Subject: Standing android for our visitor halls

Hello,

We run science halls and want a full-body android that stands in one place, greets visitors, talks and gestures. Face and hands should look and feel human at conversation distance; the rest may plainly be a machine. It doesn't walk. We need five a year, at about 120,000 euros each to build, with tooling spread over the first five.

It should be as tall as an adult, between 1.4 and 1.8 m with its base. The base may cover 800 x 800 mm, and everything on it may weigh 100 kg. Some halls have four M12 floor anchors on a 620 mm square. Others have none, and there it must not tip when somebody pushes a shoulder with 100 N.

Our animation system has 42 channels, and we want them all used, from waist to face. The figure must bow at least 30° with its arms at its sides, turn its head 45° each way, raise a hand to its face, and hold 0.2 kg in each hand at arm's length. A hand should get from its side to shoulder height in about a second.

Visitors will take its hand and pull at it, so the joints must give way. Nothing on the figure may carry more than 24 V. If a supply fails, no limb and no part of the trunk may drop. It has to stay below 50 dB(A) at 1 m. Supplies and controls can stand in a cabinet behind a wall, up to 5 m away, with their lines arriving along the floor behind the heels.

The halls are dry, at 10 to 35 °C. Our own technician must be able to take the face off for cleaning without tools.

Regards,
Exhibits purchasing

## Design

**What a greeting asks of the joints**

The 42 channels go to waist (3), chest (1), each arm with shoulder and hand (11), neck (3), eyes (3), lids (1), jaw (1) and facial skin (8). The legs get none.

For loads I allow 9 kg for the chest, 3 kg for head and neck, and 2 kg per arm with its centre 0.24 m from the shoulder. A level arm with its payload then needs 2 × 9.81 × 0.24 + 0.2 × 9.81 × 0.52 = 5.7 N·m at the shoulder. The trunk, bowed 40°, needs about 28 N·m at the waist and 18 N·m at the chest.

**Air in the body, valves behind the wall**

Geared motors are the obvious drive. Swinging the arm takes only 5.7 N·m × 2.1 rad/s = 12 W. But a rotor of 100 g·cm² behind 100:1 feels like 0.1 kg·m² at the joint, against 0.17 for the whole arm, and a visitor would pull against that. Gear noise would also sit beside the listener.

Air at 0.6 MPa drives the joints without gears, yields when pulled, and leaves valves and compressor in the cabinet. The price is 84 hoses. There are 32 cylinders and 10 vane units. Only sensors with their boards, a loudspeaker and an eye camera need electricity on the figure, at 24 V or less.

**Legs that only stand**

Each leg is a weldment of 40 x 40 x 5 steel tube, laser-cut plates and straps. The looms rise inside the tubes. The anchors' 620 mm square leads to a 700 mm base plate. At 12 mm thick it gives the feet's M10 screws 10 mm of thread, and it weighs 46 kg.

The weakest leg section is the 4 mm gap at the knee, bridged in each leg by two 6 mm straps, each about 32 mm wide there. A 100 N shoulder push during a full bow, with both loaded arms stretched forward, gives 118 N·m / (4 × 1,000 mm³) = 30 MPa, where the S235 straps yield at 235 MPa.

**A bow shared by two joints**

One waist joint could do the whole bow. At 30°, with 12° of sideways lean, its cylinders would have 131 mm between their eyes, and they are 137 mm long drawn in. So the waist bows 25° and the chest 15°.

The waist is a stainless cross worked by two 32 mm cylinders in front. As it bows, their lever grows from 56 to 72 mm: 2 × 483 N × 0.072 m × 0.8 for friction = about 55 N·m. Both cylinders work both axes, and they would bottom too late to act as stops. Four urethane-faced bolts therefore end the travel, 22 mm from the pivot, and flanged bushes carry the force. Above the cross, a vane unit turns the trunk under a crossed roller ring of 70 mm.

The chest has one 40 mm cylinder behind the spine. At full bend it pulls on 52 mm and gives 28 N·m.

**Shoulders and arms**

The arm swings through 145°. A 32 mm cylinder would need a crank of about 47 mm and a stroke of 90 mm to hold the arm at the end of that. A vane unit of 72 x 55 mm gives the same torque at every angle, 9.8 N·m after friction. Swing and twist units pass torque only, because the limb hangs on a steel hub in bearings of its own.

| Axis | Needs, N·m | Has, N·m |
|---|---|---|
| Shrug | 9 | 13 |
| Arm lift | 5.7 | 12 |
| Upper arm twist | 2.2 | 2.5 |
| Elbow | 2.2 | 3.3 |
| Wrist flex | 0.34 | 0.5 |
| Neck nod | 2.7 | 4.0 |

The neck figure is for a full forward nod, and the elbow figure for the ends of its travel, where its 27 mm crank gives only 15 mm of lever. One turned cup design houses all four twist units of the arms.

**A neck too short for its cylinders**

The neck's pivot stands 88 mm above its base, and the nod and tilt cylinders are 114 mm long drawn in. They stand up inside the head instead, on either side of an aluminium mast.

Eight 6 mm pin cylinders sit close behind the facial skin and move it directly with 11 N each. The 2.4 mm silicone mask snaps onto a rigid shell, the jaw and the moving shoes by moulded buttons. Glue would hold it as well, but then it could not be taken off for cleaning.

**Five a year decides the processes**

The body has 55 cover plates in 44 shapes. Even at 2,000 euros a mould, that is 88,000 euros, or 15% of the price of each of the first five. So the covers are printed in nylon powder and painted. Their wall is mostly 2.5 mm. Most stand on hollow posts that take M3 screws; seven chest plates are held by tapping screws from behind.

Joint parts are milled or turned from 6061 aluminium, with tool radii in their pockets and bearing seats bored or reamed in line. Hubs and the larger crosses are stainless steel. The silicone skins are pressed in moulds, which soft skin cannot do without.

Cylinders, vane units, bearings, sensors and couplings are bought. All cylinders but the eight behind the facial skin are made to order, with their eyes in one piece with cap and rod, since screwed-on eyes would make them too long.

**Hoses that cross moving joints**

Two 42-way couplings behind the heels take all the air. Sleeved looms climb the legs and bow out in slack loops behind waist, shoulders, elbows and neck. Printed combs, clips or a lacing of twine hold them on either side. The hoses of arms and head unplug at four couplings under the back plate. Three boards, in pelvis, chest and head, read the position sensors.

**Building and opening it**

The order is base and legs, waist, chest, arms, then neck and head. Front covers and skins go on with each section. The back plate, seat plates, heel shells and calf shells go on last, after the leak test, and they come off first for service.

**Check against the brief**

The change named under supply failure is not in the model below yet, and the figure can't be released without it.

- Height: met, 1,610 mm with the base.
- Base: met, 700 x 700 mm, with 14 mm holes on the 620 mm square.
- Mass: met by estimate, 84 kg, of which 38 kg is an allowance for the body.
- Tipping: met by calculation. (824 N × 0.35 m − 46 N·m for a full bow with both loaded arms stretched forward) / 1.27 m = 190 N. The joints may yield to their stops first.
- Channels: met, 42.
- Bow: met, 40°, with the arms lifted just clear of the thighs. Head turn: met, 55° each way.
- Hand to face: met. With the upper arm level, the elbow at 105° and a 45° twist inward, the wrist stands some 50 mm in front of the mouth, and the hand lies before the face.
- Payload: met with the trunk upright, by calculation on the allowed masses; missed in the deepest bow, where the chest falls about 1 N·m short.
- Hand to shoulder height in a second: to be tested. At the intended 120°/s, 90° takes 0.75 s plus acceleration, through long hoses.
- 24 V: met, with 24 V to the boards and 5 V at sensors and camera.
- Lines behind the heels: met, at a panel on the base. With the cabinet 5 m away, the camera's line to the head is longer than the 5 m of a passive USB 2.0 cable. It needs a repeater, which isn't in the model yet.
- Talking: to be tested in a hall, with the 0.5 W loudspeaker.
- Human look and feel of face and hands: to be tested.
- Dry halls at 10 to 35 °C: to be tested.
- Supply failure: missed if an arm, neck, chest or waist hose bursts, otherwise to be tested. Check valves in the cabinet lock the large joints. Throttles of 0.6 and 0.8 mm at the waist and chest cylinders slow the trunk if a hose bursts, but both are too wide. The chest's pass up to 0.50 mm² × 200 m/s = 100 cm³/s, or 87 mm/s on the cylinder's 1,144 mm². On its lever of 52 mm the chest would fall at 1.7 rad/s, and the head, 0.4 m above the pivot, at 0.7 m/s. The waist's pass up to 0.283 mm² × 200 m/s = 57 cm³/s, or about 70 mm/s on 804 mm². With the other cylinder locked, the upright trunk would bow at 0.6 rad/s and lean at 0.7 rad/s, which moves the head at about 0.5 m/s. Smaller orifices have to be worked out together with the 40°/s intended at both joints. The arm and neck drives have none, so a burst there would drop a raised arm or the head. The neck's ports need throttles too. An orifice of 0.2 mm would pass at most 0.0314 mm² × 200 m/s = 6.3 cm³/s, or 35 mm/s on a neck cylinder's 181 mm². On the shortest lever of 23 mm, the head's centre, 92 mm out, would then sink at 0.14 m/s, but the neck would also stay below 90°/s, where 100°/s is intended. The ports that hold an arm up need one-way throttles that slow only its lowering: a plain orifice wide enough for the hand's one-second rise would let the arm fall about as fast. The neck's orifice and speed have to be worked out together. So have the size of the arms' throttles and a place for them at shoulder, upper arm and elbow, where the hose nipples are only 4 mm wide and sit beside moving parts.
- Noise: to be tested.
- Giving way when pulled: to be tested.
- Face off without tools: met by its buttons.
- Price: not costed. Made-to-order cylinders, milled parts and moulds have to be priced against the 120,000 euros before release. Printed covers, welded legs and shared parts serve it.

Weak spots remain. In the deepest bow with both loaded arms stretched forward, the chest needs about 29 N·m and has 28, so the controller must keep the arms lower there. Whether that limit will do is still to be asked of the buyer; if not, the chest needs a larger cylinder. The controller must also limit the shrug while the head is turned away from that shoulder, and lift an arm clear of the thigh before waist, wrist or fingers use their full range. The thumbs are fixed.

design.py (build123d, millimetres) builds the pieces and their assembly, and ends with product, the parts list, where each made piece names the folder of its shop programs. Its other words: bodies: what moves as one, the first standing still; joins: how the copies of a body hold; joints: a tree, each at 0 in the pose drawn; stops: copies that meet at the end of a range; loops: pins that close a linkage; cables: drawn only; order: each copy with the way it comes from, and how far; show: about six seconds of the product at work; bends: pressed aside as the other moves; limbs: a latch, tab or flap that bends as part of its piece; yearly: how many are made in a year; spec: the ratings, loads, sizes and flows of such a product; drives: what moves each axis; tools: tool points with their payload; tolerances: datums, sizes and fits that matter, by piece. Part 1 of 5:

FILE: design.py
"""Standing full-body android: 42 air-driven axes on locked legs, under silicone skin and grey plates."""

import math
from collections import defaultdict, namedtuple
from contextlib import contextmanager
from functools import cache

from build123d import *


# ---------------------------------------------------------------- skeleton
# x is the robot's left and y its back. Heights are from the soles, and the spine stands on x = y = 0.
LEG_X, LEG_Y = 89, -15
KNEE_Z, PELVIS_Z, WAIST_Z, CHEST_Z, SHOULDER_Z, NECK_Z = 460, 800, 922, 1080, 1255, 1385
POST_X, SHOULDER_X = 38, 168
UPPER_ARM, FOREARM = 220, 235
SIDES = {"left": 1, "right": -1}
POSE = {
    "left": {"swing": 0, "lift": 1, "elbow": 8, "turn": 0},
    "right": {"swing": 30, "lift": 4, "elbow": 48, "turn": 65},
}

X, Y, Z = Vector(1, 0, 0), Vector(0, 1, 0), Vector(0, 0, 1)
WALL = 2.5  # printed plates
SKIN = 2.4  # silicone
GRIP = 0.2  # how far a skin is stretched over its form
GLUE = 0.2  # gap that epoxy fills in a printed piece
PRESS = 0.03  # a pin is this much larger than its reamed hole in nylon, and can be driven out again
PUNCH_D = 4.5  # the way in to a pin that lies deep
DOWEL_D, DOWEL_FIT = 3, 0.02  # a dowel's hole in metal is reamed this much under in one piece, and over in the other
SEAT_PLAY = 0.02  # gap for retaining compound round a bearing; a press would jam rings so thin
GAP = 1  # between links that turn on each other


# ---------------------------------------------------------------- features
PITCH = {2: 0.4, 2.5: 0.45, 3: 0.5, 4: 0.7, 5: 0.8, 6: 1, 8: 1.25, 10: 1.5}
CLEAR = {2: 2.4, 2.5: 2.9, 3: 3.4, 4: 4.5, 5: 5.5, 6: 6.6, 8: 9, 10: 11}
COUNTERBORE = {2: 4.4, 3: 6.5, 4: 8, 5: 10, 6: 11, 8: 15}
LEAD_IN = 0.3
LOW = (Align.CENTER, Align.CENTER, Align.MIN)


def at(point, way=Z, across=None):
    """A place on a face: its z looks out of the material along way, its x along across."""
    way = Vector(way).normalized()
    across = across or (Y if abs(way.X) > 0.9 else X)
    return Plane(point, x_dir=across - way * across.dot(way), z_dir=way).location


def ring_of(count, circle, z=0, start=0):
    """Points spaced evenly on a circle of that diameter."""
    turns = [math.radians(start + 360 * k / count) for k in range(count)]
    return [(circle / 2 * math.cos(t), circle / 2 * math.sin(t), z) for t in turns]


def mirrored(half):
    """An outline that is symmetric about its second axis, from its right half."""
    return [*half, *[(-p[0], *p[1:]) for p in reversed(half) if p[0]]]


def outline(points, radius=0):
    """A face through corners (u, v) or (u, v, radius)."""
    corners, edges, ends = [Vector(p[0], p[1]) for p in points], [], []
    for k, corner in enumerate(corners):
        r = points[k][2] if len(points[k]) > 2 else radius
        back, on = (corners[k - 1] - corner).normalized(), (corners[(k + 1) % len(corners)] - corner).normalized()
        half = math.acos(max(-1, min(1, back.dot(on)))) / 2
        run = r / math.tan(half)
        ends.append((corner + back * run, corner + on * run))
        if run > 1e-6:
            edges.append(Edge.make_three_point_arc(ends[k][0], corner + (back + on).normalized() * (r / math.sin(half) - r), ends[k][1]))
    edges += [Edge.make_line(a[1], b[0]) for a, b in zip(ends, ends[1:] + ends[:1]) if (a[1] - b[0]).length > 1e-6]
    return Face(Wire(edges))


def prism(axis, points, start, end, radius=0):
    """An outline drawn along an axis. Its corners are (y, z) along X, (x, z) along Y and (x, y) along Z."""
    plane = Plane.YZ if axis == X else Plane.XZ if axis == Y else Plane.XY
    return Solid.extrude((plane * outline(points, radius)).translate(axis * start), axis * (end - start))


def box(x, y, z):
    """A block between the limits x, y and z."""
    return Solid.make_box(abs(x[1] - x[0]), abs(y[1] - y[0]), abs(z[1] - z[0]), Plane((min(x), min(y), min(z))))


def turned(points, place=Location()):
    """A profile of (radius, z) turned about the z of a place."""
    return place * Solid.revolve(Plane.XZ * outline(points), 360, Axis.Z)


def rod(place, d, start, end):
    """A cylinder along the z of a place."""
    return place * Pos(0, 0, min(start, end)) * Solid.make_cylinder(d / 2, abs(end - start))


def slot(place, wide, long, depth):
    """A round-ended slot in a face, along the x of a place."""
    return place * prism(Z, mirrored([(long / 2, -wide / 2), (long / 2, wide / 2)]), -depth, 0, wide / 2)


def cut(*shapes):
    add(shapes, mode=Mode.SUBTRACT)


def keep(shape):
    add(shape, mode=Mode.INTERSECT)


def holes(places, d, depth):
    cut(*[rod(place, d, -depth, 0) for place in places])


def counterbores(places, m, depth, sink):
    """Clearance holes for screws of size m, whose heads lie sink below the face."""
    r, head = CLEAR[m] / 2, COUNTERBORE[m] / 2
    cut(*[turned([(0, 0), (head, 0), (head, -sink), (r, -sink), (r, -depth), (0, -depth)], place) for place in places])


def tapped(places, m, depth):
    """Blind threads, drilled two pitches deeper."""
    core, floor = (m - PITCH[m]) / 2, depth + 2 * PITCH[m]
    cut(*[turned([(0, 0), (m / 2, 0), (m / 2, -depth), (core, -depth), (core, -floor), (0, -floor - 0.6 * core)], place) for place in places])


def dowel_holes(places, d, depth):
    """Blind reamed holes, drilled a little deeper."""
    core, floor = (round(d, 1) - 0.15) / 2, depth + 1
    cut(*[turned([(0, 0), (d / 2, 0), (d / 2, -depth), (core, -depth), (core, -floor), (0, -floor - 0.6 * core)], place) for place in places])


def round_end(half, r):
    """The right half of an outline's end, which is an arc about the origin; a negative radius turns it down."""
    rise = math.copysign(math.sqrt(r * r - half * half), r)
    return [(half, rise), (0, r * r / rise, abs(r))]


def seats(places, d, depth, lead=LEAD_IN):
    """Bores with a lead-in."""
    r = d / 2
    cut(*[turned([(0, 0), (r + lead, 0), (r, -lead), (r, -depth), (0, -depth)], place) for place in places])


def spigot(place, d, length):
    """A pilot with a lead-in, standing on a face."""
    r = d / 2
    add(turned([(0, 0), (r, 0), (r, length - LEAD_IN), (r - LEAD_IN, length), (0, length)], place))


def other_hand(part):
    return mirror(part, Plane.YZ)


NOTCH_PLAY, NOTCH_THROAT, NOTCH_WALL, HOLDER_T = 0.4, 0.7, 2.5, 6


def notch(place, d):
    """Cuts a keyhole that a loom along the z of a place is pushed into, from its y."""
    # a turn of rubber tape, not drawn, jams the loom in it
    cut(rod(place, d + NOTCH_PLAY, -HOLDER_T, HOLDER_T), place * box((-NOTCH_THROAT * d / 2, NOTCH_THROAT * d / 2), (0, d + NOTCH_WALL + 1), (-HOLDER_T, HOLDER_T)))


# ---------------------------------------------------------------- sculpted bodies
def between(rows, z):
    """The row at z, on curves that pass through the given rows and never overshoot them."""
    k = max(0, min(len(rows) - 2, sum(row[0] <= z for row in rows) - 1))
    step = rows[k + 1][0] - rows[k][0]
    t = (z - rows[k][0]) / step

    def slope(j, i):
        rates = [(rows[m + 1][i] - rows[m][i]) / (rows[m + 1][0] - rows[m][0]) for m in (j - 1, j) if 0 <= m < len(rows) - 1]
        p, q = rates[0], rates[-1]
        return 2 * p * q / (p + q) if p * q > 0 else 0

    return [(1 + 2 * t) * (1 - t) ** 2 * rows[k][i] + t * (1 - t) ** 2 * step * slope(k, i) + t * t * (3 - 2 * t) * rows[k + 1][i] + t * t * (t - 1) * step * slope(k + 1, i)
            for i in range(1, len(rows[0]))]


def swell(bumps, x, z):
    """How far bumps (x, z, width, height, rise) lift a surface; those off the middle stand on both sides."""
    return sum(rise * math.exp(-((x - bx) / w) ** 2 - ((z - bz) / h) ** 2) for u, bz, w, h, rise in bumps for bx in {u, -u})


def limits(rows, z, inset):
    """The row at z, drawn in all round."""
    *sides, n = between(rows, z)
    below, above = between(rows, z - 0.5), between(rows, z + 0.5)
    return *[v + way * inset * min(math.hypot(1, b - a), 3) for v, way, a, b in zip(sides, (1, -1, 1, -1), below, above)], n


def under_skin(rows, x, z, relief=lambda x, y, z, inset: y):
    """The point at x and z on the inside of a skin's front, and the way out through it."""
    def point(x, z):
        _, half, y0, y1, n = limits(rows, z, SKIN)
        return Vector(x, relief(x, (y0 + y1) / 2 - (y1 - y0) / 2 * (1 - abs(x / half) ** n) ** (1 / n), z, SKIN), z)

    return point(x, z), (point(x + 1, z) - point(x - 1, z)).cross(point(x, z + 1) - point(x, z - 1)).normalized()


def section(rows, z, inset=0, relief=None, count=20, crowd=0):
    """The outline at z through rows (z, x0, x1, y0, y1, n); n is 2 for an ellipse and 4 for a full section."""
    x0, x1, y0, y1, n = limits(rows, z, inset)
    points = []
    for k in range(count):
        t = 2 * math.pi * k / count
        t += crowd * math.sin(t)
        u, v = math.sin(t), math.cos(t)
        r = (abs(u) ** n + abs(v) ** n) ** (-1 / n)
        x, y = (x0 + x1) / 2 + (x1 - x0) / 2 * r * u, (y0 + y1) / 2 + (y1 - y0) / 2 * r * v
        points.append(Vector(x, relief(x, y, z) if relief and v < 0 else y, z))
    return Wire([Edge.make_spline(points, periodic=True, parameters=list(range(count + 1)))])


@cache
def body(rows, inset=0, relief=None, count=20, steps=12):
    """A smooth solid through rows. With an inset it is the room inside, which runs out at both ends."""
    low, high = rows[0][0] - 0.2 * inset, rows[-1][0] + 0.2 * inset
    return Solid.make_loft([section(rows, low + (high - low) * k / steps, inset, relief, count) for k in range(steps + 1)])


@cache
def faceted(rows, shift=0, back=40):
    """A solid with a creased front through rows (z, (x, y), ...). With a shift it is the room behind that front."""
    wires = [Wire.make_polygon([*[(x, y + shift, z) for x, y in front], (front[-1][0], back, z), (front[0][0], back, z)]) for z, *front in rows]
    return Solid.make_loft(wires)


def round_rows(*rows):
    """Rows that are symmetric about x = 0, from (z, half width, y0, y1, n)."""
    return tuple((z, -half, half, y0, y1, n) for z, half, y0, y1, n in rows)


POST_D, POST_BORE, POST_FLOOR, POST_REACH = 9.5, 6.4, 3, 130


def plate(outer, room, trim, posts=(), windows=(), webs=(), post_d=POST_D):
    """A printed plate: the wall between two bodies inside a trim, on hollow posts for M3 button screws. Webs stand in the room behind it."""
    r, bore = CLEAR[3] / 2, POST_BORE / 2
    with BuildPart() as shell:
        add(outer)
        keep(trim)
        cut(room.cut(*[rod(post, post_d, 0, POST_REACH) for post in posts], *webs) if posts or webs else room)
        for opening in (*windows, *[turned([(0, -1), (r, -1), (r, POST_FLOOR), (bore, POST_FLOOR), (bore, POST_REACH), (0, POST_REACH)], post) for post in posts]):
            cut(opening)
    return shell.part


def passages(posts):
    """Room for the posts of another plate."""
    return [rod(post, POST_D + 1, -1, POST_REACH) for post in posts]


# A skin that is open behind hangs on buttons, which are moulded on its inside and snap through eyelets
BUTTON_D, BUTTON_BARB, EYELET_T, EYELET_DEPTH = 5, 0.7, 2, 4.6


def button(place, pad=BUTTON_D):
    r, head = BUTTON_D / 2, BUTTON_D / 2 + BUTTON_BARB
    root = [(pad / 2, 5), (pad / 2, 0), (r, 0)] if pad > BUTTON_D else [(r, 5)]
    return turned([(0, 5), *root, (r, -EYELET_T), (head, -EYELET_T), (head, -EYELET_T - 0.8), (r - 0.5, 0.4 - EYELET_DEPTH), (0, 0.4 - EYELET_DEPTH)], place)


def eyelet(place):
    r, room = BUTTON_D / 2, BUTTON_D / 2 + BUTTON_BARB + 0.3
    return turned([(0, 2), (r, 2), (r, -EYELET_T), (room, -EYELET_T), (room, -EYELET_DEPTH), (0, -EYELET_DEPTH)], place)


CAP_HEAD = {2: (3.8, 1.5), 3: (5.5, 2.5), 4: (7, 3), 5: (8.5, 4), 6: (10, 5), 10: (16, 8)}  # ISO 4762: head, key
BUTTON_HEAD = {3: (5.7, 1.65, 2), 4: (7.6, 2.2, 2.5)}  # ISO 7380: head, height, key
INSERT_D = 4
PAN_HEAD = {2.2: (4.2, 1.8), 2.9: (5.5, 2.4)}


def hexagon(across, start, end):
    return prism(Z, [p[:2] for p in ring_of(6, across / math.cos(math.pi / 6))], start, end)


def shank(d, length):
    return [(0, -length), (0.38 * d, -length), (d / 2, 0.12 * d - length), (d / 2, 0)]


def make_cap_screw(m, length):
    head, key = CAP_HEAD[m]
    with BuildPart() as screw:
        add(turned([*shank(m, length), (head / 2, 0), (head / 2, 0.9 * m), (0.45 * head, m), (0, m)]))
        cut(hexagon(key, 0.45 * m, m))
    return screw.part


def make_button_screw(m, length):
    head, high, key = BUTTON_HEAD[m]
    with BuildPart() as screw:
        add(turned([*shank(m, length), (head / 2, 0), (head / 2, 0.15 * high), (0.42 * head, 0.62 * high), (0.24 * head, high), (0, high)]))
        cut(hexagon(key, 0.35 * high, high))
    return screw.part


def make_tapping_screw(d, length):
    head, high = PAN_HEAD[d]
    with BuildPart() as screw:
        add(turned([(0, -length), (0.1 * d, -length), (d / 2, 0.8 * d - length), (d / 2, 0), (head / 2, 0), (head / 2, 0.55 * high), (0.33 * head, high), (0, high)]))
        cut(box((-0.25 * head, 0.25 * head), (-0.3, 0.3), (0.45 * high, high)), box((-0.3, 0.3), (-0.25 * head, 0.25 * head), (0.45 * high, high)))
    return screw.part


def make_set_screw(m, length):
    with BuildPart() as screw:
        add(turned([*shank(m, length), (0, 0)]))
        cut(hexagon(m / 2, -m / 2, 0))
    return screw.part


def make_heat_set_insert():
    return turned([(1.5, -4), (INSERT_D / 2, -4), (INSERT_D / 2, 0), (1.5, 0)])


def make_dowel(d, length):
    return turned([(0, 0), (d / 2 - 0.2, 0), (d / 2, 0.3), (d / 2, length - 0.3), (d / 2 - 0.2, length), (0, length)])


# A pivot is a low-head shoulder screw in a flanged ball bearing; the same screws carry the cylinders' eyes.
Pivot = namedtuple("Pivot", "d length m thread head high key outside flange cheek")
PIVOTS = {8: Pivot(8, 8, 6, 8, 11, 3.5, 3, 16, 18, 6), 6: Pivot(6, 6, 5, 6, 9, 3.5, 3, 13, 15, 4), 3: Pivot(3, 12, 2.5, 3, 5, 1.8, 1.5, 0, 0, 3)}
FLANGE_H, BEARING_W, PIN_PLAY = 1.1, 5, 0.02
SHIM_T = 0.12  # under the shoulder; picked from 0.02 to 0.3, so that the head stays 0.02 off the inner ring
MAGNET_D, MAGNET_T, PLUG_FLOOR, PLUG_GRIP = 6, 2, 1, 0.08
SENSOR_D, SENSOR_H, SENSOR_EAR_T = 20.5, 10, 2.5
SENSOR_EARS = [(-5, -13.5), (5, -13.5)]


def make_shoulder_screw(size):
    p = PIVOTS[size]
    r, top = (p.d - PIN_PLAY) / 2, p.length + p.high
    with BuildPart() as screw:
        add(turned([*shank(p.m, p.thread), (r, 0), (r, p.length), (p.head / 2, p.length), (p.head / 2, top - 0.3), (p.head / 2 - 0.3, top), (0, top)]))
        cut(hexagon(p.key, top - 0.6 * p.high, top))
    return screw.part


def make_pivot_shim(size):
    p = PIVOTS[size]
    return turned([(p.m / 2 + 0.03, 0), (p.d / 2 - 0.03, 0), (p.d / 2 - 0.03, SHIM_T), (p.m / 2 + 0.03, SHIM_T)])


def bearing_ring(bore, outside, width, outer, flange=0):
    """A ring of a ball bearing; the balls are drawn as a ridge on the inner ring."""
    mid, ball, c = (bore + outside) / 4, (outside - bore) / 8, width / 2
    if not outer:
        lip = mid - 0.7 * ball
        return turned([(bore / 2, 0), (lip, 0), (lip, c - ball), (mid, c - ball), (mid + ball, c), (mid, c + ball), (lip, c + ball), (lip, width), (bore / 2, width)])
    rim = [(outside / 2, width - FLANGE_H), (flange / 2, width - FLANGE_H), (flange / 2, width)] if flange else [(outside / 2, width - 0.3), (outside / 2 - 0.3, width)]
    return turned([(mid + 0.1, 0), (outside / 2 - 0.3, 0), (outside / 2, 0.3), *rim, (mid + 0.1, width), (mid + 0.1, c + ball), (mid + 0.1 + ball, c), (mid + 0.1, c - ball)])


def make_flanged_bearing(size, outer):
    p = PIVOTS[size]
    return bearing_ring(p.d, p.outside, BEARING_W, outer, p.flange)


# The waist cross runs in flanged composite bushes to ISO 3547, which bear the force of its stops. Their seats are K7, as usual in aluminium.
BUSH_D, BUSH_L, BUSH_FLANGE, BUSH_WALL, BUSH_JOINT, BUSH_PRESS = 10, 7.5, 15, 1, 0.2, 0.01


def make_waist_bush():
    r, bore, flange, end = BUSH_D / 2, BUSH_D / 2 - BUSH_WALL, BUSH_FLANGE / 2, BUSH_WALL - BUSH_L
    with BuildPart() as bush:
        add(turned([(bore, end), (r - 0.2, end), (r, end + 0.6), (r, 0), (flange, 0), (flange, BUSH_WALL), (bore, BUSH_WALL, 0.9 * BUSH_WALL)]))
        cut(box((-BUSH_JOINT / 2, BUSH_JOINT / 2), (-BUSH_FLANGE, 0), (end, BUSH_WALL)))
    return bush.part


def make_angle_sensor():
    """It reads the magnet on a pivot screw across an air gap, so there is no coupling that could have play."""
    with BuildPart() as case:
        Cylinder(SENSOR_D / 2, SENSOR_H, align=LOW)
        add(prism(Z, mirrored([(7.5, -16, 2), (7.5, -5)]), 0, SENSOR_EAR_T))
        add(box((-3, 3), (-12, -8), (5, SENSOR_H)))  # keyed three-pin plug
        cut(rod(Location(), 18.6, 0, 5), rod(Location(), 12.2, 5, 8.3))
        holes([at((x, y, SENSOR_EAR_T)) for x, y in SENSOR_EARS], CLEAR[2], SENSOR_EAR_T)
    return case.part


def make_magnet_plug():
    with BuildPart() as plug:
        Cylinder(MAGNET_D / 2 + 1.5, PLUG_FLOOR + MAGNET_T, align=LOW)
        add(hexagon(PIVOTS[8].key + PLUG_GRIP, -1.8, 0))  # is pressed into the pivot screw's socket
        chamfer(plug.edges().group_by(Axis.Z)[0], LEAD_IN)
        holes([at((0, 0, PLUG_FLOOR + MAGNET_T))], MAGNET_D + GLUE, MAGNET_T)
    return plug.part


def make_sensor_magnet():
    return rod(Location(), MAGNET_D, 0, MAGNET_T)


STROKE_SENSOR = (4, 10, 2.2)


def make_stroke_sensor():
    """It lies on a small cylinder's barrel and reads the magnet in the piston; its lead leaves along y."""
    with BuildPart() as sensor:
        Box(*STROKE_SENSOR, align=LOW)
    return sensor.part


# Stop bolts with a urethane face end the travel of the cross joints, whose two cylinders would bottom too late.
StopBolt = namedtuple("StopBolt", "head high thread")
STOP_BOLTS = {4: StopBolt(10, 3, 5), 3: StopBolt(7, 2, 4)}
OVERRUN = 1  # degrees from the end of the controller's range to the stop


def make_stop_bolt(m):
    b = STOP_BOLTS[m]
    return turned([*shank(m, b.thread), (b.head / 2, 0), (b.head / 2, b.high - 0.4), (b.head / 2 - 0.4, b.high), (0, b.high)])


def square_stop_seat(m, middle, r, angle, way, up):
    """Where a stop bolt stands that leans with the cheek, and so meets it over its whole thickness. middle: to the middle of that thickness."""
    turn = math.radians(abs(angle) + OVERRUN)
    along, out = way * math.cos(turn) + up * math.sin(turn), up * math.cos(turn) - way * math.sin(turn)
    return at(along * middle + out * (r + STOP_BOLTS[m].high), -out)


def pivot_seat(place, size, depth, sensor=(), bushed=False, root=0):
    """Bores a cheek for its bearing or bush, and taps it for an angle sensor at each of the given turns. root: how far the threads run on through its fillet."""
    d, lead = (BUSH_D - BUSH_PRESS, BUSH_WALL) if bushed else (PIVOTS[size].outside + SEAT_PLAY, LEAD_IN)
    seats([place], d, depth, lead)
    for turn in sensor:
        holes([place * Rot(0, 0, turn) * Pos(x, y) for x, y in SENSOR_EARS], 2, PIVOTS[size].cheek + root)


# Air cylinders, made to order with their eyes in one with cap and rod; catalogue ones with screwed-on eyes are too long for so slim a body.
# tail: rear eye to barrel; nose: barrel to rod eye, drawn in. Where one cylinder works a joint, and in the wrist's flexion, the end cushions are the stops.
Air = namedtuple("Air", "bore stroke outside rod tail dead nose pin eye wide ball")
CYLINDERS = {
    "Waist": Air(32, 60, 38, 10, 28, 23, 26, 6, 10, 7, (14, 8.5, 8)),  # ball: diameter, collar, half length
    "Chest": Air(40, 27, 46, 12, 12, 26, 15, 8, 7, 7.8, None),
    "Shrug": Air(32, 22, 38, 10, 11, 23, 25.3, 8, 7, 7.8, None),
    "Girdle": Air(32, 9.2, 38, 10, 14, 23.8, 11.5, 6, 6, 5.8, None),
    "Elbow": Air(25, 44.5, 30, 6, 8, 17, 11.5, 6, 6, 5.8, None),
    "Neck": Air(16, 46, 20, 5, 12, 18, 38, 4, 7.5, 4.5, (10, 5.8, 6.5)),
    "Wrist": Air(10, 16, 13, 3, 10, 12, 60, 2, 4, 2.4, (5.5, 3.1, 5.2)),
    "Finger": Air(10, 10, 13, 3, 5, 11, 11, 2, 2.3, 3, None),
    "Eye": Air(6, 13, 8.6, 2.4, 4.5, 7.5, 9, 2, 2.2, 3, None),
}
THROTTLED = {"Waist": ("Port throttle", 0.6), "Chest": ("Chest port throttle", 0.8)}  # an orifice in each port lets the body sink slowly if a hose bursts
PORT_THREAD, NIPPLE_H = (5, 3.5), 5
PULLER_BORE, PULLER_STROKE, PULLER_D, PULLER_L, PULLER_NOSE = 6, 6, 8.6, 16, (6, 5)  # panel-mounted pin cylinders, nose M6 x 0.75
PULLER_ROD, PULLER_THREAD, PULLER_NUT = 2.5, 6, (8, 2)
PULLER_TIP = PULLER_NOSE[1] + 2 + PULLER_STROKE + PULLER_THREAD


def closed_length(kind):
    c = CYLINDERS[kind]
    return c.tail + c.dead + c.stroke + c.nose


def port_way(kind):
    return Y if kind in ("Chest", "Girdle", "Neck") else X


def ports(kind):
    """The two hose nipples of a cylinder: where each ends, in the case's coordinates."""
    c = CYLINDERS[kind]
    return [port_way(kind) * (c.outside / 2 + min(c.bore / 4, NIPPLE_H)) + Z * z for z in (c.tail + c.dead / 6, c.tail + c.stroke + c.dead * 5 / 6)]


def port_faces(kind):
    return [at(port - port_way(kind) * NIPPLE_H, port_way(kind)) for port in ports(kind)]


def sensor_pad(d, middle):
    """The flat for a stroke sensor on a barrel of that diameter."""
    return at((0, d / 2, middle), Y)


def cylinder_pad(kind):
    c = CYLINDERS[kind]
    return sensor_pad(c.outside, c.tail + (c.dead + c.stroke) / 2) if c.bore <= 10 else None


def add_pad(place):
    wide, long, _ = STROKE_SENSOR
    add(place * box((-wide / 2, wide / 2), (-long / 2, long / 2), (-1.1, 0)))


def add_eye(c, way, length, d):
    """An eye about y at the origin, with a neck that runs along z."""
    add(rod(at((0, 0, 0), Y), 2 * c.eye, -c.wide / 2, c.wide / 2))
    add(box((-0.6 * c.eye, 0.6 * c.eye), (-c.wide / 2, c.wide / 2), (0, way * min(length, 1.5 * c.eye))))
    if length > 1.5 * c.eye:
        add(rod(Location(), d, way * 1.5 * c.eye, way * length))
    cut(Solid.make_sphere(c.ball[0] / 2 + 0.03) if c.ball else rod(at((0, 0, 0), Y), c.pin + 0.03, -c.wide, c.wide))


def make_cylinder_case(kind):
    c = CYLINDERS[kind]
    r, cap, top, edge = c.outside / 2, c.dead / 3, c.tail + c.dead + c.stroke, c.outside / 40
    with BuildPart() as case:
        add_eye(c, 1, c.tail, 1.2 * c.rod)
        add(turned([(0, c.tail), (r - edge, c.tail), (r, c.tail + edge), (r, c.tail + cap), (r - edge, c.tail + cap), (r - edge, top - cap), (r, top - cap), (r, top - edge), (r - edge, top), (0, top)]))
        if kind in THROTTLED:
            add([rod(face, 7, -2, 0) for face in port_faces(kind)])
            holes(port_faces(kind), PORT_THREAD[0], PORT_THREAD[1] + 1.5)
        else:
            add([rod(at(port, port_way(kind)), min(c.bore / 4, 4), -port.dot(port_way(kind)), 0) for port in ports(kind)])
        if cylinder_pad(kind):
            add_pad(cylinder_pad(kind))
        cut(rod(Location(), c.bore, c.tail + cap - 0.1, top - cap + 0.1), rod(Location(), c.rod + 0.06, top - cap, top))
    return case.part


def make_cylinder_rod(kind):
    c = CYLINDERS[kind]
    piston = c.nose + c.stroke + c.dead / 3
    with BuildPart() as ram:
        add_eye(c, -1, piston, c.rod)
        add(rod(Location(), c.bore - 0.08, -piston, -piston - c.dead / 3))
    return ram.part


def make_cylinder_ball(kind):
    d, collar, half = CYLINDERS[kind].ball
    with BuildPart() as ball:
        Sphere(d / 2)
        Cylinder(collar / 2, 2 * half)
        Cylinder(CYLINDERS[kind].pin / 2 + 0.02, 3 * half, mode=Mode.SUBTRACT)
    return ball.part


def make_port_throttle(kind):
    with BuildPart() as throttle:
        add(turned([*shank(*PORT_THREAD), (1.2, 0), (1.2, NIPPLE_H), (0, NIPPLE_H)]))
        add(hexagon(7, 0, 2))
        cut(rod(Location(), THROTTLED[kind][1], -PORT_THREAD[1], NIPPLE_H))
    return throttle.part


PULLER_PAD, PULLER_PORTS = sensor_pad(PULLER_D, -PULLER_L / 2), [Vector(x, 0, -PULLER_L - 2) for x in (-2, 2)]


def make_puller_case():
    with BuildPart() as case:
        add(rod(Location(), PULLER_D, -PULLER_L, 0))
        add(rod(Location(), PULLER_NOSE[0], 0, PULLER_NOSE[1]))
        add([rod(Pos(port), 1.5, 0, 2) for port in PULLER_PORTS])
        add_pad(PULLER_PAD)
        cut(rod(Location(), PULLER_BORE, -PULLER_STROKE - 6.2, -3), rod(Location(), PULLER_ROD + 0.06, -3, PULLER_NOSE[1]))
    return case.part


def make_puller_rod():
    with BuildPart() as ram:
        add(rod(Location(), PULLER_BORE - 0.08, -6.1, -3.1))
        add(turned([*shank(PULLER_ROD, PULLER_TIP + 3.1), (0, 0)], at((0, 0, -3.1), -Z)))
    return ram.part


# Vane units: the mounting face is z = 0, with a pilot ring on it. The shaft has two flats, or else a key. Their own stops end their travel.
Vane = namedtuple("Vane", "d length chamber vanes travel shaft flats reach pilot circle bolt")
VANES = {
    "Waist": Vane(62, 46, 54, 2, 74, 12, 8, 11, 24, 46, 3),
    "Swing": Vane(72, 55, 65, 1, 154, 12, 0, 12, 41, 52, 4),
    "Lift": Vane(62, 52, 54, 2, 82, 12, 0, 12, 0, 0, 0),
    "Twist": Vane(42, 38, 31.5, 2, 114, 9, 6, 9, 26, 35, 3),
    "Forearm": Vane(42, 38, 31.5, 1, 164, 9, 6, 9, 26, 35, 3),
}
VANE_CAP, VANE_POT, VANE_PILOT, VANE_T = 6.5, (16, 7), 2, 2
KEY_W, KEY_TOP, KEYWAY_TOP = 4, 7.5, 7.8  # DIN 6885, for a shaft of 12
TANG_PLAY, TANG_THREAD = 0.03, (4, 10)
LIFT_BOLTS = [(x, y) for x in (-14, 14) for y in (-8, 8)]


def vane_bolts(kind, z=0):
    return ring_of(4, VANES[kind].circle, z, 45)


def vane_ports(kind):
    """Where the two elbow nipples on the rear cap end; they point along -y."""
    v = VANES[kind]
    return [Vector(x, -0.35 * v.d, -v.length - 2.5) for x in (-3.5, 3.5)]


def make_vane_case(kind):
    v = VANES[kind]
    r, ease, pitch = v.d / 2, 5 if kind == "Swing" else 1, 360 / v.vanes
    beside = box((VANE_T / 2, r), (-r, r), (-v.length, 0))
    stop = Rot(0, 0, 180 + v.travel / 2) * beside & Rot(0, 0, pitch - v.travel / 2) * beside
    with BuildPart() as case:
        add(turned([(0, 0), (r - 0.5, 0), (r, -0.5), (r, ease - v.length), (r - ease, -v.length), (0, -v.length)]))
        add([Pos(port) * box((-2, 2), (0, 5), (-2, 3)) for port in vane_ports(kind)])
        if kind == "Lift":  # a foot, and a trunnion thread in place of the potentiometer
            add(box((-LIFT_FOOT_X, LIFT_FOOT_X), (LIFT_FOOT_Z, -12), (-v.length, 0)))
        else:
            p, top = v.pilot / 2, VANE_PILOT - SEAT_PLAY
            add(turned([(p - 2, 0), (p, 0), (p, top - LEAD_IN), (p - LEAD_IN, top), (p - 2, top)]))
            add(rod(Location(), VANE_POT[0], -v.length, -v.length - VANE_POT[1]))
        cut(rod(Location(), v.chamber, -VANE_CAP, VANE_CAP + 2 - v.length).cut(*[Rot(0, 0, k * pitch) * stop for k in range(v.vanes)]))
        cut(rod(Location(), v.shaft + 0.04, VANE_CAP + 2 - v.length, 0))
        for place, m, depth in vane_threads(kind):
            holes([place], m, depth)
    return case.part


def vane_threads(kind):
    v = VANES[kind]
    if kind != "Lift":
        return [(at(p), v.bolt, VANE_CAP - 0.7 if v.circle < v.chamber + v.bolt else 8) for p in vane_bolts(kind)]
    foot = [(at((x, LIFT_FOOT_Z, y - v.length / 2), -Y), 4, 5.5) for x, y in LIFT_BOLTS]
    sides = [(at((s * LIFT_FOOT_X, LIFT_FOOT_Z + 5, y - v.length / 2), s * X), 3, 6) for s in (1, -1) for y in (-20, 20)]
    return [*foot, *sides, (at((0, 0, -v.length), -Z), 5, 6.6)]


def make_vane_rotor(kind):
    v = VANES[kind]
    r, tip, low = (v.shaft - PIN_PLAY) / 2, v.chamber / 2 - 0.1, VANE_CAP + 2.1 - v.length
    with BuildPart() as rotor:
        add(turned([(0, low), (r, low), (r, v.reach - LEAD_IN), (r - LEAD_IN, v.reach), (0, v.reach)]))
        if v.flats:
            cut(*[box((s * (v.flats - TANG_PLAY) / 2, s * v.shaft), (-v.shaft, v.shaft), (1, v.reach)) for s in (1, -1)])
        else:
            add(box(((PIN_PLAY - KEY_W) / 2, (KEY_W - PIN_PLAY) / 2), (0, KEY_TOP), (0.5, v.reach - 0.5)))
        add(box((-VANE_T / 2, VANE_T / 2), (-tip if v.vanes == 2 else 0, tip), (low, -VANE_CAP - 0.1)) & rod(Location(), 2 * tip, low, 0))
        if kind == "Waist":
            holes([at((0, 0, v.reach))], *TANG_THREAD)
    return rotor.part


# A limb that turns hangs on a steel hub in bearings of its own, so the vane unit gives only torque.
# The outer rings lie between the wall's lip and the unit's pilot, in one bore; the link's screws clamp the inner rings to the hub's flange.
Journal = namedtuple("Journal", "bore outside width stack shoulder lip")
JOURNALS = {
    "Twist": Journal(17, 26, 5, 15, 19.6, 23),  # two 6803 with spacers between them
    "Swing": Journal(25, 41, 8, 8, 29, 37),  # a crossed roller ring
}
LIP, HUB_FOOT, HUB_DRAW = 1.5, 0.5, 0.3  # the hub stands this far off the unit's face, and off the link's
HUB_BOLTS, HUB_SCREW, HUB_DOWEL, DOWEL_HALF = ring_of(4, 18.5, start=45), 5, Vector(0, 5.6, 0), 4
SET_SCREW, SET_SCREW_Z, SET_SCREW_WAYS = (4, 5), 5.5, {"Twist": (X, -X), "Swing": (X, -Y)}


def wall_depth(kind):
    return LIP + JOURNALS[kind].stack + VANE_PILOT


def make_journal_bearing(kind, outer):
    return bearing_ring(*JOURNALS[kind][:3], outer)


def race_spacer(bore, outside):
    """The inner and the outer one are faced to one length."""
    j, r = JOURNALS["Twist"], outside / 2
    length = j.stack - 2 * j.width
    return turned([(bore / 2, 0), (r - 0.2, 0), (r, 0.2), (r, length - 0.2), (r - 0.2, length), (bore / 2, length)])


def make_inner_race_spacer():
    return race_spacer(JOURNALS["Twist"].bore + 0.1, JOURNALS["Twist"].shoulder + 0.2)


def make_outer_race_spacer():
    return race_spacer(JOURNALS["Twist"].lip, JOURNALS["Twist"].outside - 0.1)


def hub_top(kind):
    return wall_depth(kind) + GAP - HUB_DRAW


def set_screw_holes(kind):
    return [at(way * JOURNALS[kind].bore / 2 + Z * SET_SCREW_Z, way) for way in SET_SCREW_WAYS[kind]]


def add_hub(kind):
    """It stands just off the vane unit's face, and is bored for the shaft and tapped for two set screws."""
    j, v, top = JOURNALS[kind], VANES[kind], hub_top(kind)
    r, flange = (j.bore - PIN_PLAY / 2) / 2, j.shoulder / 2
    add(turned([(0, HUB_FOOT), (flange - LEAD_IN, HUB_FOOT), (flange, HUB_FOOT + LEAD_IN), (flange, VANE_PILOT), (r, VANE_PILOT), (r, top - LEAD_IN), (r - LEAD_IN, top), (0, top)]))
    seats([at((0, 0, HUB_FOOT), -Z)], v.shaft, v.reach - HUB_FOOT if v.flats else top)
    holes(set_screw_holes(kind), SET_SCREW[0], j.bore / 2)


def make_twist_hub():
    end = at((0, 0, hub_top("Twist")))
    with BuildPart() as hub:
        add_hub("Twist")
        holes([end], HUB_SCREW, hub_top("Twist"))
        dowel_holes([end * Pos(HUB_DOWEL)], DOWEL_D - DOWEL_FIT, DOWEL_HALF)
    return hub.part


def make_swing_hub():
    with BuildPart() as hub:
        add_hub("Swing")
        cut(box((-KEY_W / 2, KEY_W / 2), (0, KEYWAY_TOP), (0, hub_top("Swing"))))
        tapped([at((x, y, hub_top("Swing"))) for x, y, _ in HUB_BOLTS], 3, 8)
    return hub.part


def vane_seat(place, kind):
    """In a wall whose outer face is at place: the bore for bearings and pilot, which opens to the back, and the holes for the vane unit's screws."""
    j, bolt, depth = JOURNALS[kind], VANES[kind].bolt, wall_depth(kind)
    seats([place * at((0, 0, -depth), -Z)], j.outside + SEAT_PLAY, depth - LIP)
    holes([place], j.lip, depth)
    counterbores([place * Pos(p) for p in vane_bolts(kind)], bolt, depth, bolt + 0.5)


def hub_collar(place, kind):
    """On the turning link's face, at place: the collar that centres on the hub's end and presses the inner ring."""
    j = JOURNALS[kind]
    add(rod(place, j.shoulder, 0, GAP + LIP))
    holes([place * Pos(0, 0, GAP + LIP)], j.bore, GAP + LIP)


def twist_collar(place, depth, blind=False):
    """That collar, with the holes for a twist hub's screw and dowel."""
    hub_collar(place, "Twist")
    holes([place], CLEAR[HUB_SCREW], depth)
    (dowel_holes if blind else holes)([place * Pos(-HUB_DOWEL)], DOWEL_D + DOWEL_FIT, DOWEL_HALF + 0.5 if blind else depth)


SLEW_D, SLEW_BORE, SLEW_T, SLEW_PITCH = 70, 20, 12, 41.5  # crossed roller ring 20 x 70 x 12
SLEW_OUTER_BOLTS, SLEW_INNER_BOLTS, SLEW_SINK = ring_of(6, 57), ring_of(6, 28), 3.3


def make_slewing_ring(outer):
    p, h, c = SLEW_PITCH / 2, 3.4, SLEW_T / 2
    with BuildPart() as ring:
        if outer:
            add(turned([(p + 0.25, 0), (SLEW_D / 2, 0), (SLEW_D / 2, SLEW_T), (p + 0.25, SLEW_T), (p + 0.25, c + h), (p + 0.25 + h, c), (p + 0.25, c - h)]))
            counterbores([at((x, y, SLEW_T)) for x, y, _ in SLEW_OUTER_BOLTS], 3, SLEW_T, SLEW_SINK)
        else:
            add(turned([(SLEW_BORE / 2, 0), (p - 0.25, 0), (p - 0.25, c - h), (p, c - h), (p + h, c), (p, c + h), (p - 0.25, c + h), (p - 0.25, SLEW_T), (SLEW_BORE / 2, SLEW_T)]))
            holes([at((x, y, SLEW_T)) for x, y, _ in SLEW_INNER_BOLTS], 3, SLEW_T)
    return ring.part


def make_air_coupling():
    """A multi-tube bulkhead coupling; its flange bears on z = 0."""
    r = COUPLING_D / 2
    with BuildPart() as coupling:
        add(turned([(0, -14), (r, -14), (r, 0), (r + 4, 0), (r + 4, 3), (r, 3), (r, 16), (0, 16)]))
        holes([at(p) for count in (7, 14, 21) for p in ring_of(count, 1.9 * count, 16)], 3, 8)
    return coupling.part


def make_signal_socket():
    with BuildPart() as socket:
        add(turned([(0, -10), (SOCKET_D / 2, -10), (SOCKET_D / 2, 0), (7.5, 0), (7.5, 12), (0, 12)]))
        add(hexagon(17, 0, 3))
        cut(rod(Location(), 11, 4, 12) - rod(Location(), 8, 4, 12))
    return socket.part


def make_panel_nut(d, across, high=4):
    with BuildPart() as nut:
        add(hexagon(across, 0, high))
        holes([at((0, 0, high))], d, high)
    return nut.part


LOOM_PLUG_D, LOOM_PLUG_ENDS = 20, (-18, 14)


def make_loom_coupling():
    """A miniature multi-tube coupling, plugged together; its flange bears on z = 0."""
    r, (low, top) = LOOM_PLUG_D / 2, LOOM_PLUG_ENDS
    return turned([(0, low), (r - 1, low), (r, low + 1), (r, 0), (r + 2, 0), (r + 2, 2), (r, 2), (r, 3), (r + 1.5, 3), (r + 1.5, top - 3), (r - 1, top), (0, top)])


SPEAKER_D, SPEAKER_T, SPACER_H = 36, 5.5, 5


def make_loudspeaker():
    return turned([(0, 1.5), (15, 0), (SPEAKER_D / 2, 0), (SPEAKER_D / 2, 2.2), (15, 2.2), (9, 3.5), (9, SPEAKER_T), (0, SPEAKER_T)])


def make_board_spacer():
    return turned([(1.6, 0), (3, 0), (3, SPACER_H), (1.6, SPACER_H)])


def make_marker_ball():
    with BuildPart() as marker:
        with Locations((0, 0, 6.5)):
            Sphere(7)
        cut(rod(Location(), 20, -1, 0))
        add(rod(Location(), 3, -6, 0))
    return marker.part


# ---------------------------------------------------------------- sensor board
BOARD, BOARD_T, BOARD_PITCH = (36, 56), 1.6, 48
BOARD_HOLES = [(0, y) for y in (-BOARD_PITCH / 2, BOARD_PITCH / 2)]
BOARD_PLUGS = {"in": (-12, -15), "out": (-12, 15), "a": (12, -16.5), "b": (12, 0), "c": (12, 16.5)}
PLUG_H = 6


def make_sensor_board():
    with BuildPart() as board:
        with BuildSketch():
            RectangleRounded(*BOARD, 2)
            with Locations(*BOARD_HOLES):
                Circle(1.6, mode=Mode.SUBTRACT)
        extrude(amount=BOARD_T)
    return board.part


# ---------------------------------------------------------------- base and legs
# A leg's pieces stand on the sole, under the ankle; x points outward on the left leg.
BASE, BASE_T, ANCHOR_PITCH, ANCHOR_D = 700, 12, 620, 14
TUBE, TUBE_WALL, TUBE_R = 40, 5, 7  # the plates' screws end inside this wall, clear of the looms
FOOT_T, FLANGE_T, FLANGE, FLANGE_PITCH, LOOM_HOLE = 10, 10, 70, 54, 32
SHIN_TOP, THIGH_END, THIGH_TOP = 472, 476, 762
FOOT_BOLTS = [(x, y) for x in (-19, 19) for y in (-84, 42)]
FLANGE_BOLTS = [(x, y) for x in (-FLANGE_PITCH / 2, FLANGE_PITCH / 2) for y in (-FLANGE_PITCH / 2, FLANGE_PITCH / 2)]
LOOM_EXIT_Z, LOOM_SLOT_W, LOOM_SLOT_Z = 42, 26, (24, 92)
CHEEK_T = 6  # the legs are not driven, and the knee cheeks are welded straps
DISC_D, DISC_T, DISC_STEM, DISC_H, DISC_SINK = 30, 6, 14, 22, 6.5
PANEL_Y, PANEL_T, PANEL_H, PANEL_W, PANEL_FOOT = 150, 3, 78, 250, 34
PANEL_BOLTS = [(x, PANEL_Y + 20) for x in (-45, 45)]
COUPLING_D, SOCKET_D = 48, 12  # M48 x 1.5 bulkhead couplings and an M12 connector
LOOMS = {"lead": 4, "head": 10, "arm": 15, "trunk": 11}  # over their sleeves
GRIP_AT, GRIP_Z, GRIP_POST = (LEG_X, 68), 14, at((0, 11, 0))  # the lead's grip behind a heel
GRIP_HOLES = [Pos(side * GRIP_AT[0], GRIP_AT[1], 0) * GRIP_POST for side in (1, -1)]
PANEL_HOLES = [(-LEG_X, COUPLING_D + 0.5), (0, SOCKET_D + 0.3), (LEG_X, COUPLING_D + 0.5)]


def front_posts(*heights):
    return [at((0, -TUBE / 2, z), -Y) for z in heights]


def back_posts(*heights):
    return [at((0, TUBE / 2, z), Y) for z in heights]


def side_posts(side, *heights):
    return [at((side * TUBE / 2, 0, z), side * X) for z in heights]


TOE_POSTS = [at((0, y, FOOT_T)) for y in (-112, -52)]
HEEL_POSTS = [at((x, 28, FOOT_T)) for x in (-29, 29)]
SHIN_POSTS, STRIP_POSTS, CALF_POSTS, KNEE_POSTS = front_posts(160, 300), front_posts(128, 338), back_posts(150, 380), front_posts(440, 462)
STRIP_POSTS += [at((x, -TUBE / 2, 350), -Y) for x in (-9.5, 9.5)]
SHIN_VENT, SHIN_VENT_X, SHIN_VENT_Z = (6, 20), 26, (233, 267, 397)
THIGH_POSTS, QUAD_POSTS, HAMSTRING_POSTS = front_posts(556, 700), front_posts(580, 738), back_posts(550, 720)
CALF_SIDE_Z, THIGH_SIDE_Z = (322, 356), (596, 700)
SHIN_HOLES = SHIN_POSTS + STRIP_POSTS + CALF_POSTS + KNEE_POSTS + side_posts(1, *CALF_SIDE_Z) + side_posts(-1, *CALF_SIDE_Z)
THIGH_HOLES = THIGH_POSTS + QUAD_POSTS + HAMSTRING_POSTS + side_posts(1, *THIGH_SIDE_Z) + side_posts(-1, *THIGH_SIDE_Z)
KNEE_HOLES = side_posts(1, KNEE_Z) + side_posts(-1, KNEE_Z)  # take the tips of the discs' screws

FOOT = round_rows((-160, 16, -15, 15, 2.4), (-148, 31, -22, 22, 2.6), (-120, 43, -28, 28, 3), (-84, 44, -38, 38, 3), (-45, 41, -62, 62, 3), (-15, 40, -88, 88, 3.4),
                  (20, 40, -88, 88, 3.4), (45, 39, -72, 72, 3.2), (62, 35, -58, 58, 3), (70, 26, -42, 42, 2.6))  # along y
SHIN = (  # z, then the creased front from the inner edge to the outer
    (100, (-29, 0), (-27, -24), (-14, -33), (14, -33), (28, -24), (30, 0)),
    (180, (-32, 0), (-30, -25), (-16, -37), (16, -37), (33, -25), (37, 0)),
    (260, (-36, 0), (-33, -27), (-18, -42), (18, -42), (37, -27), (42, 0)),
    (350, (-38, 0), (-35, -29), (-19, -47), (19, -47), (40, -29), (45, 0)),
    (410, (-39, 0), (-36, -27), (-19, -39), (19, -39), (39, -27), (44, 0)),
    (475, (-36, 0), (-35, -24), (-20, -32), (20, -32), (36, -24), (38, 0)),
)
SHIN_STRIP = tuple((z, (-w - 3, y + 1), (-w + 2, y - 3), (w - 2, y - 3), (w + 3, y + 1)) for z, w, y in ((100, 14, -37), (180, 16, -41), (260, 18, -46), (357, 19, -51)))
KNEE_CAP = ((396, (-22, -38), (-9, -45), (9, -45), (22, -38)), (424, (-27, -38), (-14, -52), (14, -52), (27, -38)),
            (462, (-27, -38), (-15, -58), (15, -58), (27, -38)), (495, (-27, -32), (-17, -44), (17, -44), (27, -32)))
CALF = ((100, -29, 30, -36, 36, 3.2), (180, -32, 37, -42, 42, 3), (260, -36, 42, -54, 54, 2.6), (350, -38, 45, -64, 64, 2.5), (440, -39, 43, -46, 46, 2.8))
CALF_SIDES = ((292, -43, 50, -60, 60, 2.4), (335, -50, 57, -64, 64, 2.4), (380, -48, 62, -64, 64, 2.4), (432, -42, 52, -60, 60, 2.4))
THIGH = ((496, -36, 33, -40, 40, 3.6), (540, -46, 38, -46, 46, 3.2), (620, -56, 42, -52, 56, 3), (700, -56, 43, -53, 62, 3), (762, -42, 43, -52, 60, 3))
THIGH_PLATE = (
    (536, (-44, -40), (-21, -52), (16, -52), (41, -30)),
    (610, (-54, -46), (-17, -59), (16, -59), (45, -33)),
    (690, (-54, -46), (-15, -61), (16, -61), (46, -34)),
    (757, (-46, -42), (-15, -59), (16, -59), (46, -36)),
)
THIGH_SIDES = ((515, -55, 43, -70, 70, 2.6), (560, -61, 49, -70, 70, 2.6), (630, -66, 54, -70, 70, 2.6), (690, -70, 56, -70, 70, 2.6), (728, -62, 56, -70, 70, 2.6), (802, -56, 54, -70, 70, 2.6))


def make_base_plate():
    with BuildPart() as base:
        with BuildSketch():
            RectangleRounded(BASE, BASE, 40)
            with GridLocations(ANCHOR_PITCH, ANCHOR_PITCH, 2, 2):
                Circle(ANCHOR_D / 2, mode=Mode.SUBTRACT)
        extrude(amount=-BASE_T)
        holes([at((side * LEG_X + x, LEG_Y + y, 0)) for side in (1, -1) for x, y in FOOT_BOLTS], 10, BASE_T)
        holes([at((x, y, 0)) for x, y in PANEL_BOLTS], 6, BASE_T)
        holes(GRIP_HOLES, 3, BASE_T)
    return base.part


def make_connector_panel():
    inner = PANEL_T
    section_ = [(0, PANEL_H), (0, 0, inner + PANEL_T), (PANEL_FOOT, 0), (PANEL_FOOT, PANEL_T), (PANEL_T, PANEL_T, inner), (PANEL_T, PANEL_H)]
    with BuildPart() as panel:
        add(prism(X, section_, -PANEL_W / 2, PANEL_W / 2))
        holes([at((x, y - PANEL_Y, PANEL_T)) for x, y in PANEL_BOLTS], CLEAR[6], PANEL_T)
        for x, d in PANEL_HOLES:
            holes([at((x, 0, LOOM_EXIT_Z), -Y)], d, PANEL_T)
    return panel.part


def make_cord_grip():
    half = LOOMS["lead"] / 2 + NOTCH_WALL + 0.5
    with BuildPart() as grip:
        add(prism(Y, mirrored([(half, 0), (half, GRIP_Z + half, 2)]), -HOLDER_T / 2, HOLDER_T / 2))
        add(prism(Z, mirrored([(half, 0), (half, GRIP_POST.position.Y + half, 4)]), 0, POST_FLOOR))
        notch(at((0, 0, GRIP_Z), -Y), LOOMS["lead"])
        holes([GRIP_POST * Pos(0, 0, POST_FLOOR)], CLEAR[3], POST_FLOOR)
    return grip.part


def make_foot_plate():
    with BuildPart() as foot:
        add(prism(Z, mirrored([(33, -124, 18), (35, 34, 10), (28, 54, 10)]), 0, FOOT_T))
        holes([at((x, y, FOOT_T)) for x, y in FOOT_BOLTS], CLEAR[10], FOOT_T)
        holes(TOE_POSTS + HEEL_POSTS, 3, FOOT_T)
    return foot.part


def column(start, end, posts):
    """Box tube with tapped holes for the plates' posts."""
    with BuildPart() as tube:
        with BuildSketch(Plane.XY.offset(start)):
            RectangleRounded(TUBE, TUBE, TUBE_R)
            RectangleRounded(TUBE - 2 * TUBE_WALL, TUBE - 2 * TUBE_WALL, TUBE_R - TUBE_WALL, mode=Mode.SUBTRACT)
        extrude(amount=end - start)
        holes(posts, 3, TUBE_WALL)
    return tube.part


def make_shin_column():
    with BuildPart() as shin:
        add(column(FOOT_T, SHIN_TOP, SHIN_HOLES))
        holes(KNEE_HOLES, CLEAR[6], TUBE_WALL)
        cut(prism(Y, mirrored([(LOOM_SLOT_W / 2, z) for z in LOOM_SLOT_Z]), 0, TUBE, LOOM_SLOT_W / 2))
    return shin.part


def make_thigh_column():
    return column(THIGH_END, THIGH_TOP, THIGH_HOLES)


def make_hip_flange():
    with BuildPart() as flange:
        with BuildSketch():
            RectangleRounded(FLANGE, FLANGE, 8)
            Circle(LOOM_HOLE / 2, mode=Mode.SUBTRACT)
        extrude(amount=FLANGE_T)
        holes([at((x, y, FLANGE_T)) for x, y in FLANGE_BOLTS], 6, FLANGE_T)
    return flange.part


def make_knee_cheek():
    with BuildPart() as cheek:
        add(prism(Z, mirrored([(11, -44, 8), (17, 0, 30), (11, 72, 8)]), 0, CHEEK_T))
        holes([at((0, 0, CHEEK_T))], 6, CHEEK_T)
    return cheek.part


def make_pivot_disc():
    r, stem, under = DISC_D / 2, DISC_STEM / 2, DISC_H - DISC_T
    with BuildPart() as disc:
        add(turned([(0, 0), (stem, 0), (stem, under), (r, under), (r, DISC_H - 1.5), (r - 1.5, DISC_H), (0, DISC_H)]))
        counterbores([at((0, 0, DISC_H))], 6, DISC_H, DISC_SINK)
    return disc.part


def foot_shell(y0, y1, posts, windows=()):
    lying = Rot(-90, 0, 0)
    room = lying * body(FOOT, WALL, steps=16) & box((-60, 60), (FOOT[0][0] + WALL, FOOT[-1][0] - WALL), (-99, 99))
    ankle = prism(Z, mirrored([(25, -26), (25, 26)]), 30, 99, 6)
    return plate(lying * body(FOOT, steps=16), room, box((-60, 60), (y0, y1), (0.5, 99)), posts, [ankle, *windows])


def make_toe_shell():
    return foot_shell(-170, -0.5, TOE_POSTS)

def make_heel_shell():
    return foot_shell(0.5, 80, HEEL_POSTS, [prism(Y, mirrored([(16, -5), (16, LOOM_EXIT_Z + 20, 15)]), 50, 80)])


@cache
def make_left_shin_shell():
    room = faceted(tuple((z, *[(x - math.copysign(WALL, x), y + WALL * (y < 0)) for x, y in front]) for z, *front in SHIN), back=41)
    trim = prism(X, [(-70, 101), (-7, 101), (-7, 436), (-18, 452), (-18, 474), (-70, 474)], -60, 60)
    vents = [slot(at((SHIN_VENT_X, -60, z), -Y, Z), *SHIN_VENT, 40) for z in SHIN_VENT_Z]
    return plate(faceted(SHIN), room, trim, SHIN_POSTS, passages(STRIP_POSTS + KNEE_POSTS) + vents)


def make_right_shin_shell():
    return other_hand(make_left_shin_shell())


def make_shin_strip():
    trim = prism(Y, mirrored([(14, 104, 4), (19.5, 348, 10), (14, 356, 4)]), -70, -TUBE / 2 + 1)
    return plate(faceted(SHIN_STRIP), faceted(SHIN_STRIP, WALL, 41), trim, STRIP_POSTS)


def make_knee_cap():
    trim = prism(Y, mirrored([(0, 397, 6), (14, 418), (20, 424), (25, 462), (24, 493, 4)]), -70, -TUBE / 2 + 1)
    return plate(faceted(KNEE_CAP), faceted(KNEE_CAP, WALL + 0.5, 41), trim, KNEE_POSTS)


@cache
def make_left_calf_shell():
    trim = prism(X, [(7, 101), (80, 101), (80, 424), (26, 424, 12), (7, 436)], -60, 60)
    return plate(body(CALF), body(CALF, WALL), trim, CALF_POSTS)


def make_right_calf_shell():
    return other_hand(make_left_calf_shell())


def side_plate(rows, side, half_outline, heights):
    """A plate that stands off one side of the leg; it is the same before and behind, so both legs share it."""
    trim = prism(X, mirrored(half_outline), side * (TUBE / 2 - 1), side * 90)
    return plate(body(rows), body(rows, WALL), trim, side_posts(side, *heights))


def make_outer_calf_plate():
    return side_plate(CALF_SIDES, 1, [(8, 298, 5), (30, 380, 30), (14, 429, 8)], CALF_SIDE_Z)


def make_inner_calf_plate():
    return side_plate(CALF_SIDES, -1, [(8, 298, 5), (26, 345, 20), (14, 377, 8)], CALF_SIDE_Z)


@cache
def make_left_thigh_shell():
    trim = prism(X, [(-80, 498), (-7, 498), (-7, 760), (-80, 760)], -70, 70)
    return plate(body(THIGH), body(THIGH, WALL), trim, THIGH_POSTS, passages(QUAD_POSTS))


def make_right_thigh_shell():
    return other_hand(make_left_thigh_shell())


@cache
def make_left_hamstring_shell():
    trim = prism(X, [(7, 498), (24, 498), (40, 524, 20), (80, 524), (80, 760), (7, 760)], -70, 70)
    return plate(body(THIGH), body(THIGH, WALL), trim, HAMSTRING_POSTS)


def make_right_hamstring_shell():
    return other_hand(make_left_hamstring_shell())


@cache
def make_left_thigh_plate():
    edge = [(-25, 538, 3), (19, 538, 3), (40, 580, 20), (43, 756, 3), (-33, 756, 3), (-36, 733), (-44, 720), (-19, 720, 8), (-19, 640, 16), (-49, 620, 2)]
    return plate(faceted(THIGH_PLATE), faceted(THIGH_PLATE, WALL + 0.5, 41), prism(Y, edge, -80, -TUBE / 2 + 1), QUAD_POSTS)


def make_right_thigh_plate():
    return other_hand(make_left_thigh_plate())


def make_outer_thigh_plate():
    return side_plate(THIGH_SIDES, 1, [(9, 520, 6), (29, 620, 60), (27, 760, 40), (12, 799, 8)], THIGH_SIDE_Z)


def make_inner_thigh_plate():
    return side_plate(THIGH_SIDES, -1, [(8, 556, 5), (26, 680, 40), (18, 725, 10)], THIGH_SIDE_Z)


# ---------------------------------------------------------------- pelvis
# Its pieces stand on the spine, at PELVIS_Z.
BEAM_T, BEAM_X, BEAM_Y = 15, 124, (-50, 34)
BEAM_Z = THIGH_TOP + FLANGE_T - PELVIS_Z
BLOCK_X, BLOCK_Y, BLOCK_TOP = 32, (-64, 30), 31
COLUMN_D, COLUMN_BORE, COLUMN_TOP, COLUMN_PILOT = 50, 28, 93, 2
COLUMN_BOLTS = ring_of(4, 39, start=45)
CROSS = 36  # over the faces of the waist cross, and of the chest's lug
YOKE_X, YOKE_SHOULDER, ARCH_R, FORK_R = 36, -4, 15, 13
YOKE_RECESS = [(12, -24), (29, -24), (29, -8), (12, 2)]  # x, z; either side of the sensor, inside the arch's rim
CROSS_HALF, WAIST_LEAN, WAIST_BOW = CROSS / 2 + GAP + PIVOTS[8].cheek, (-12, 12), (-10, 25)
CHEEK_MIDDLE, STOP_SPOT_D, STOP_BOSS_D, STOP_BOSS_H = CROSS_HALF - PIVOTS[8].cheek / 2, 13, 11, 3
LEAN_STOPS = [square_stop_seat(4, CHEEK_MIDDLE, FORK_R, angle, way, -Z) for angle, way in zip(WAIST_LEAN, (-X, X))]
BOW_STOPS = [square_stop_seat(4, CHEEK_MIDDLE, ARCH_R, angle, way, Z) for angle, way in zip(WAIST_BOW, (Y, -Y))]
PIVOT_Z = WAIST_Z - PELVIS_Z
YOKE_T = 10
YOKE_GRIP = 5  # under its screws' heads
WAIST_LEVER, WAIST_LOW, WAIST_HIGH = 56, (57, 8), (52, 63)  # the rod ends' x and z, on pelvis and waist
EDGE_Z = BEAM_Z + BEAM_T / 2
HIP_DISC_X = 100
HIP_POSTS = [at((x, BEAM_Y[0], EDGE_Z), -Y) for x in (50, 72)]
SEAT_POSTS = [at((x, BEAM_Y[1], EDGE_Z), Y) for x in (50, 110)]
CREST_Y, CREST_Z, CREST_POST_D = CROSS_HALF - PIVOTS[8].cheek / 2, (COLUMN_TOP + 4, COLUMN_TOP + 14), 11  # on the edges of the yoke's cheeks
CREST_POSTS = [at((YOKE_X, y, z), X) for y in (-CREST_Y, CREST_Y) for z in CREST_Z]
COMB_X = dict(zip(LOOMS, (4.5, 15.5, 32, 49)))  # the looms' places in a comb
PELVIS_COMB, PELVIS_COMB_POSTS = Vector(0, 56, COLUMN_TOP + 3), [at((x, CROSS / 2 + GAP + PIVOTS[8].cheek, COLUMN_TOP + 14), Y) for x in (-25, 25)]
PELVIS_BOARD = at((0, BLOCK_Y[1], 9), Y, Z)
CROTCH_POSTS = [at((x, BLOCK_Y[0], 24), -Y) for x in (-20, 20)]

HIP = round_rows((-66, 128, -84, 70, 4), (-25, 137, -92, 88, 4), (20, 134, -98, 96, 3.8), (60, 127, -100, 88, 3.6), (104, 120, -100, 70, 3.4))
HIP_SWELL, HIP_WALL = ((98, 40, 22, 34, 7),), 3.5
CREST = round_rows((22, 143, -84, 84, 2.6), (65, 139, -86, 86, 2.6), (110, 124, -86, 86, 2.6), (150, 120, -86, 86, 2.6), (184, 118, -84, 84, 2.6))
CROTCH = [(-76, BLOCK_TOP, 2), (-88, 18, 3), (-70, -35, 3), (-56, -35), (-56, BLOCK_TOP)]  # y, z


def both_sides(places):
    """Places on the left, and their like on the right."""
    flip = lambda v: Vector(-v.X, v.Y, v.Z)
    return [*places, *[at(flip(place.position), flip(place.z_axis.direction)) for place in places]]
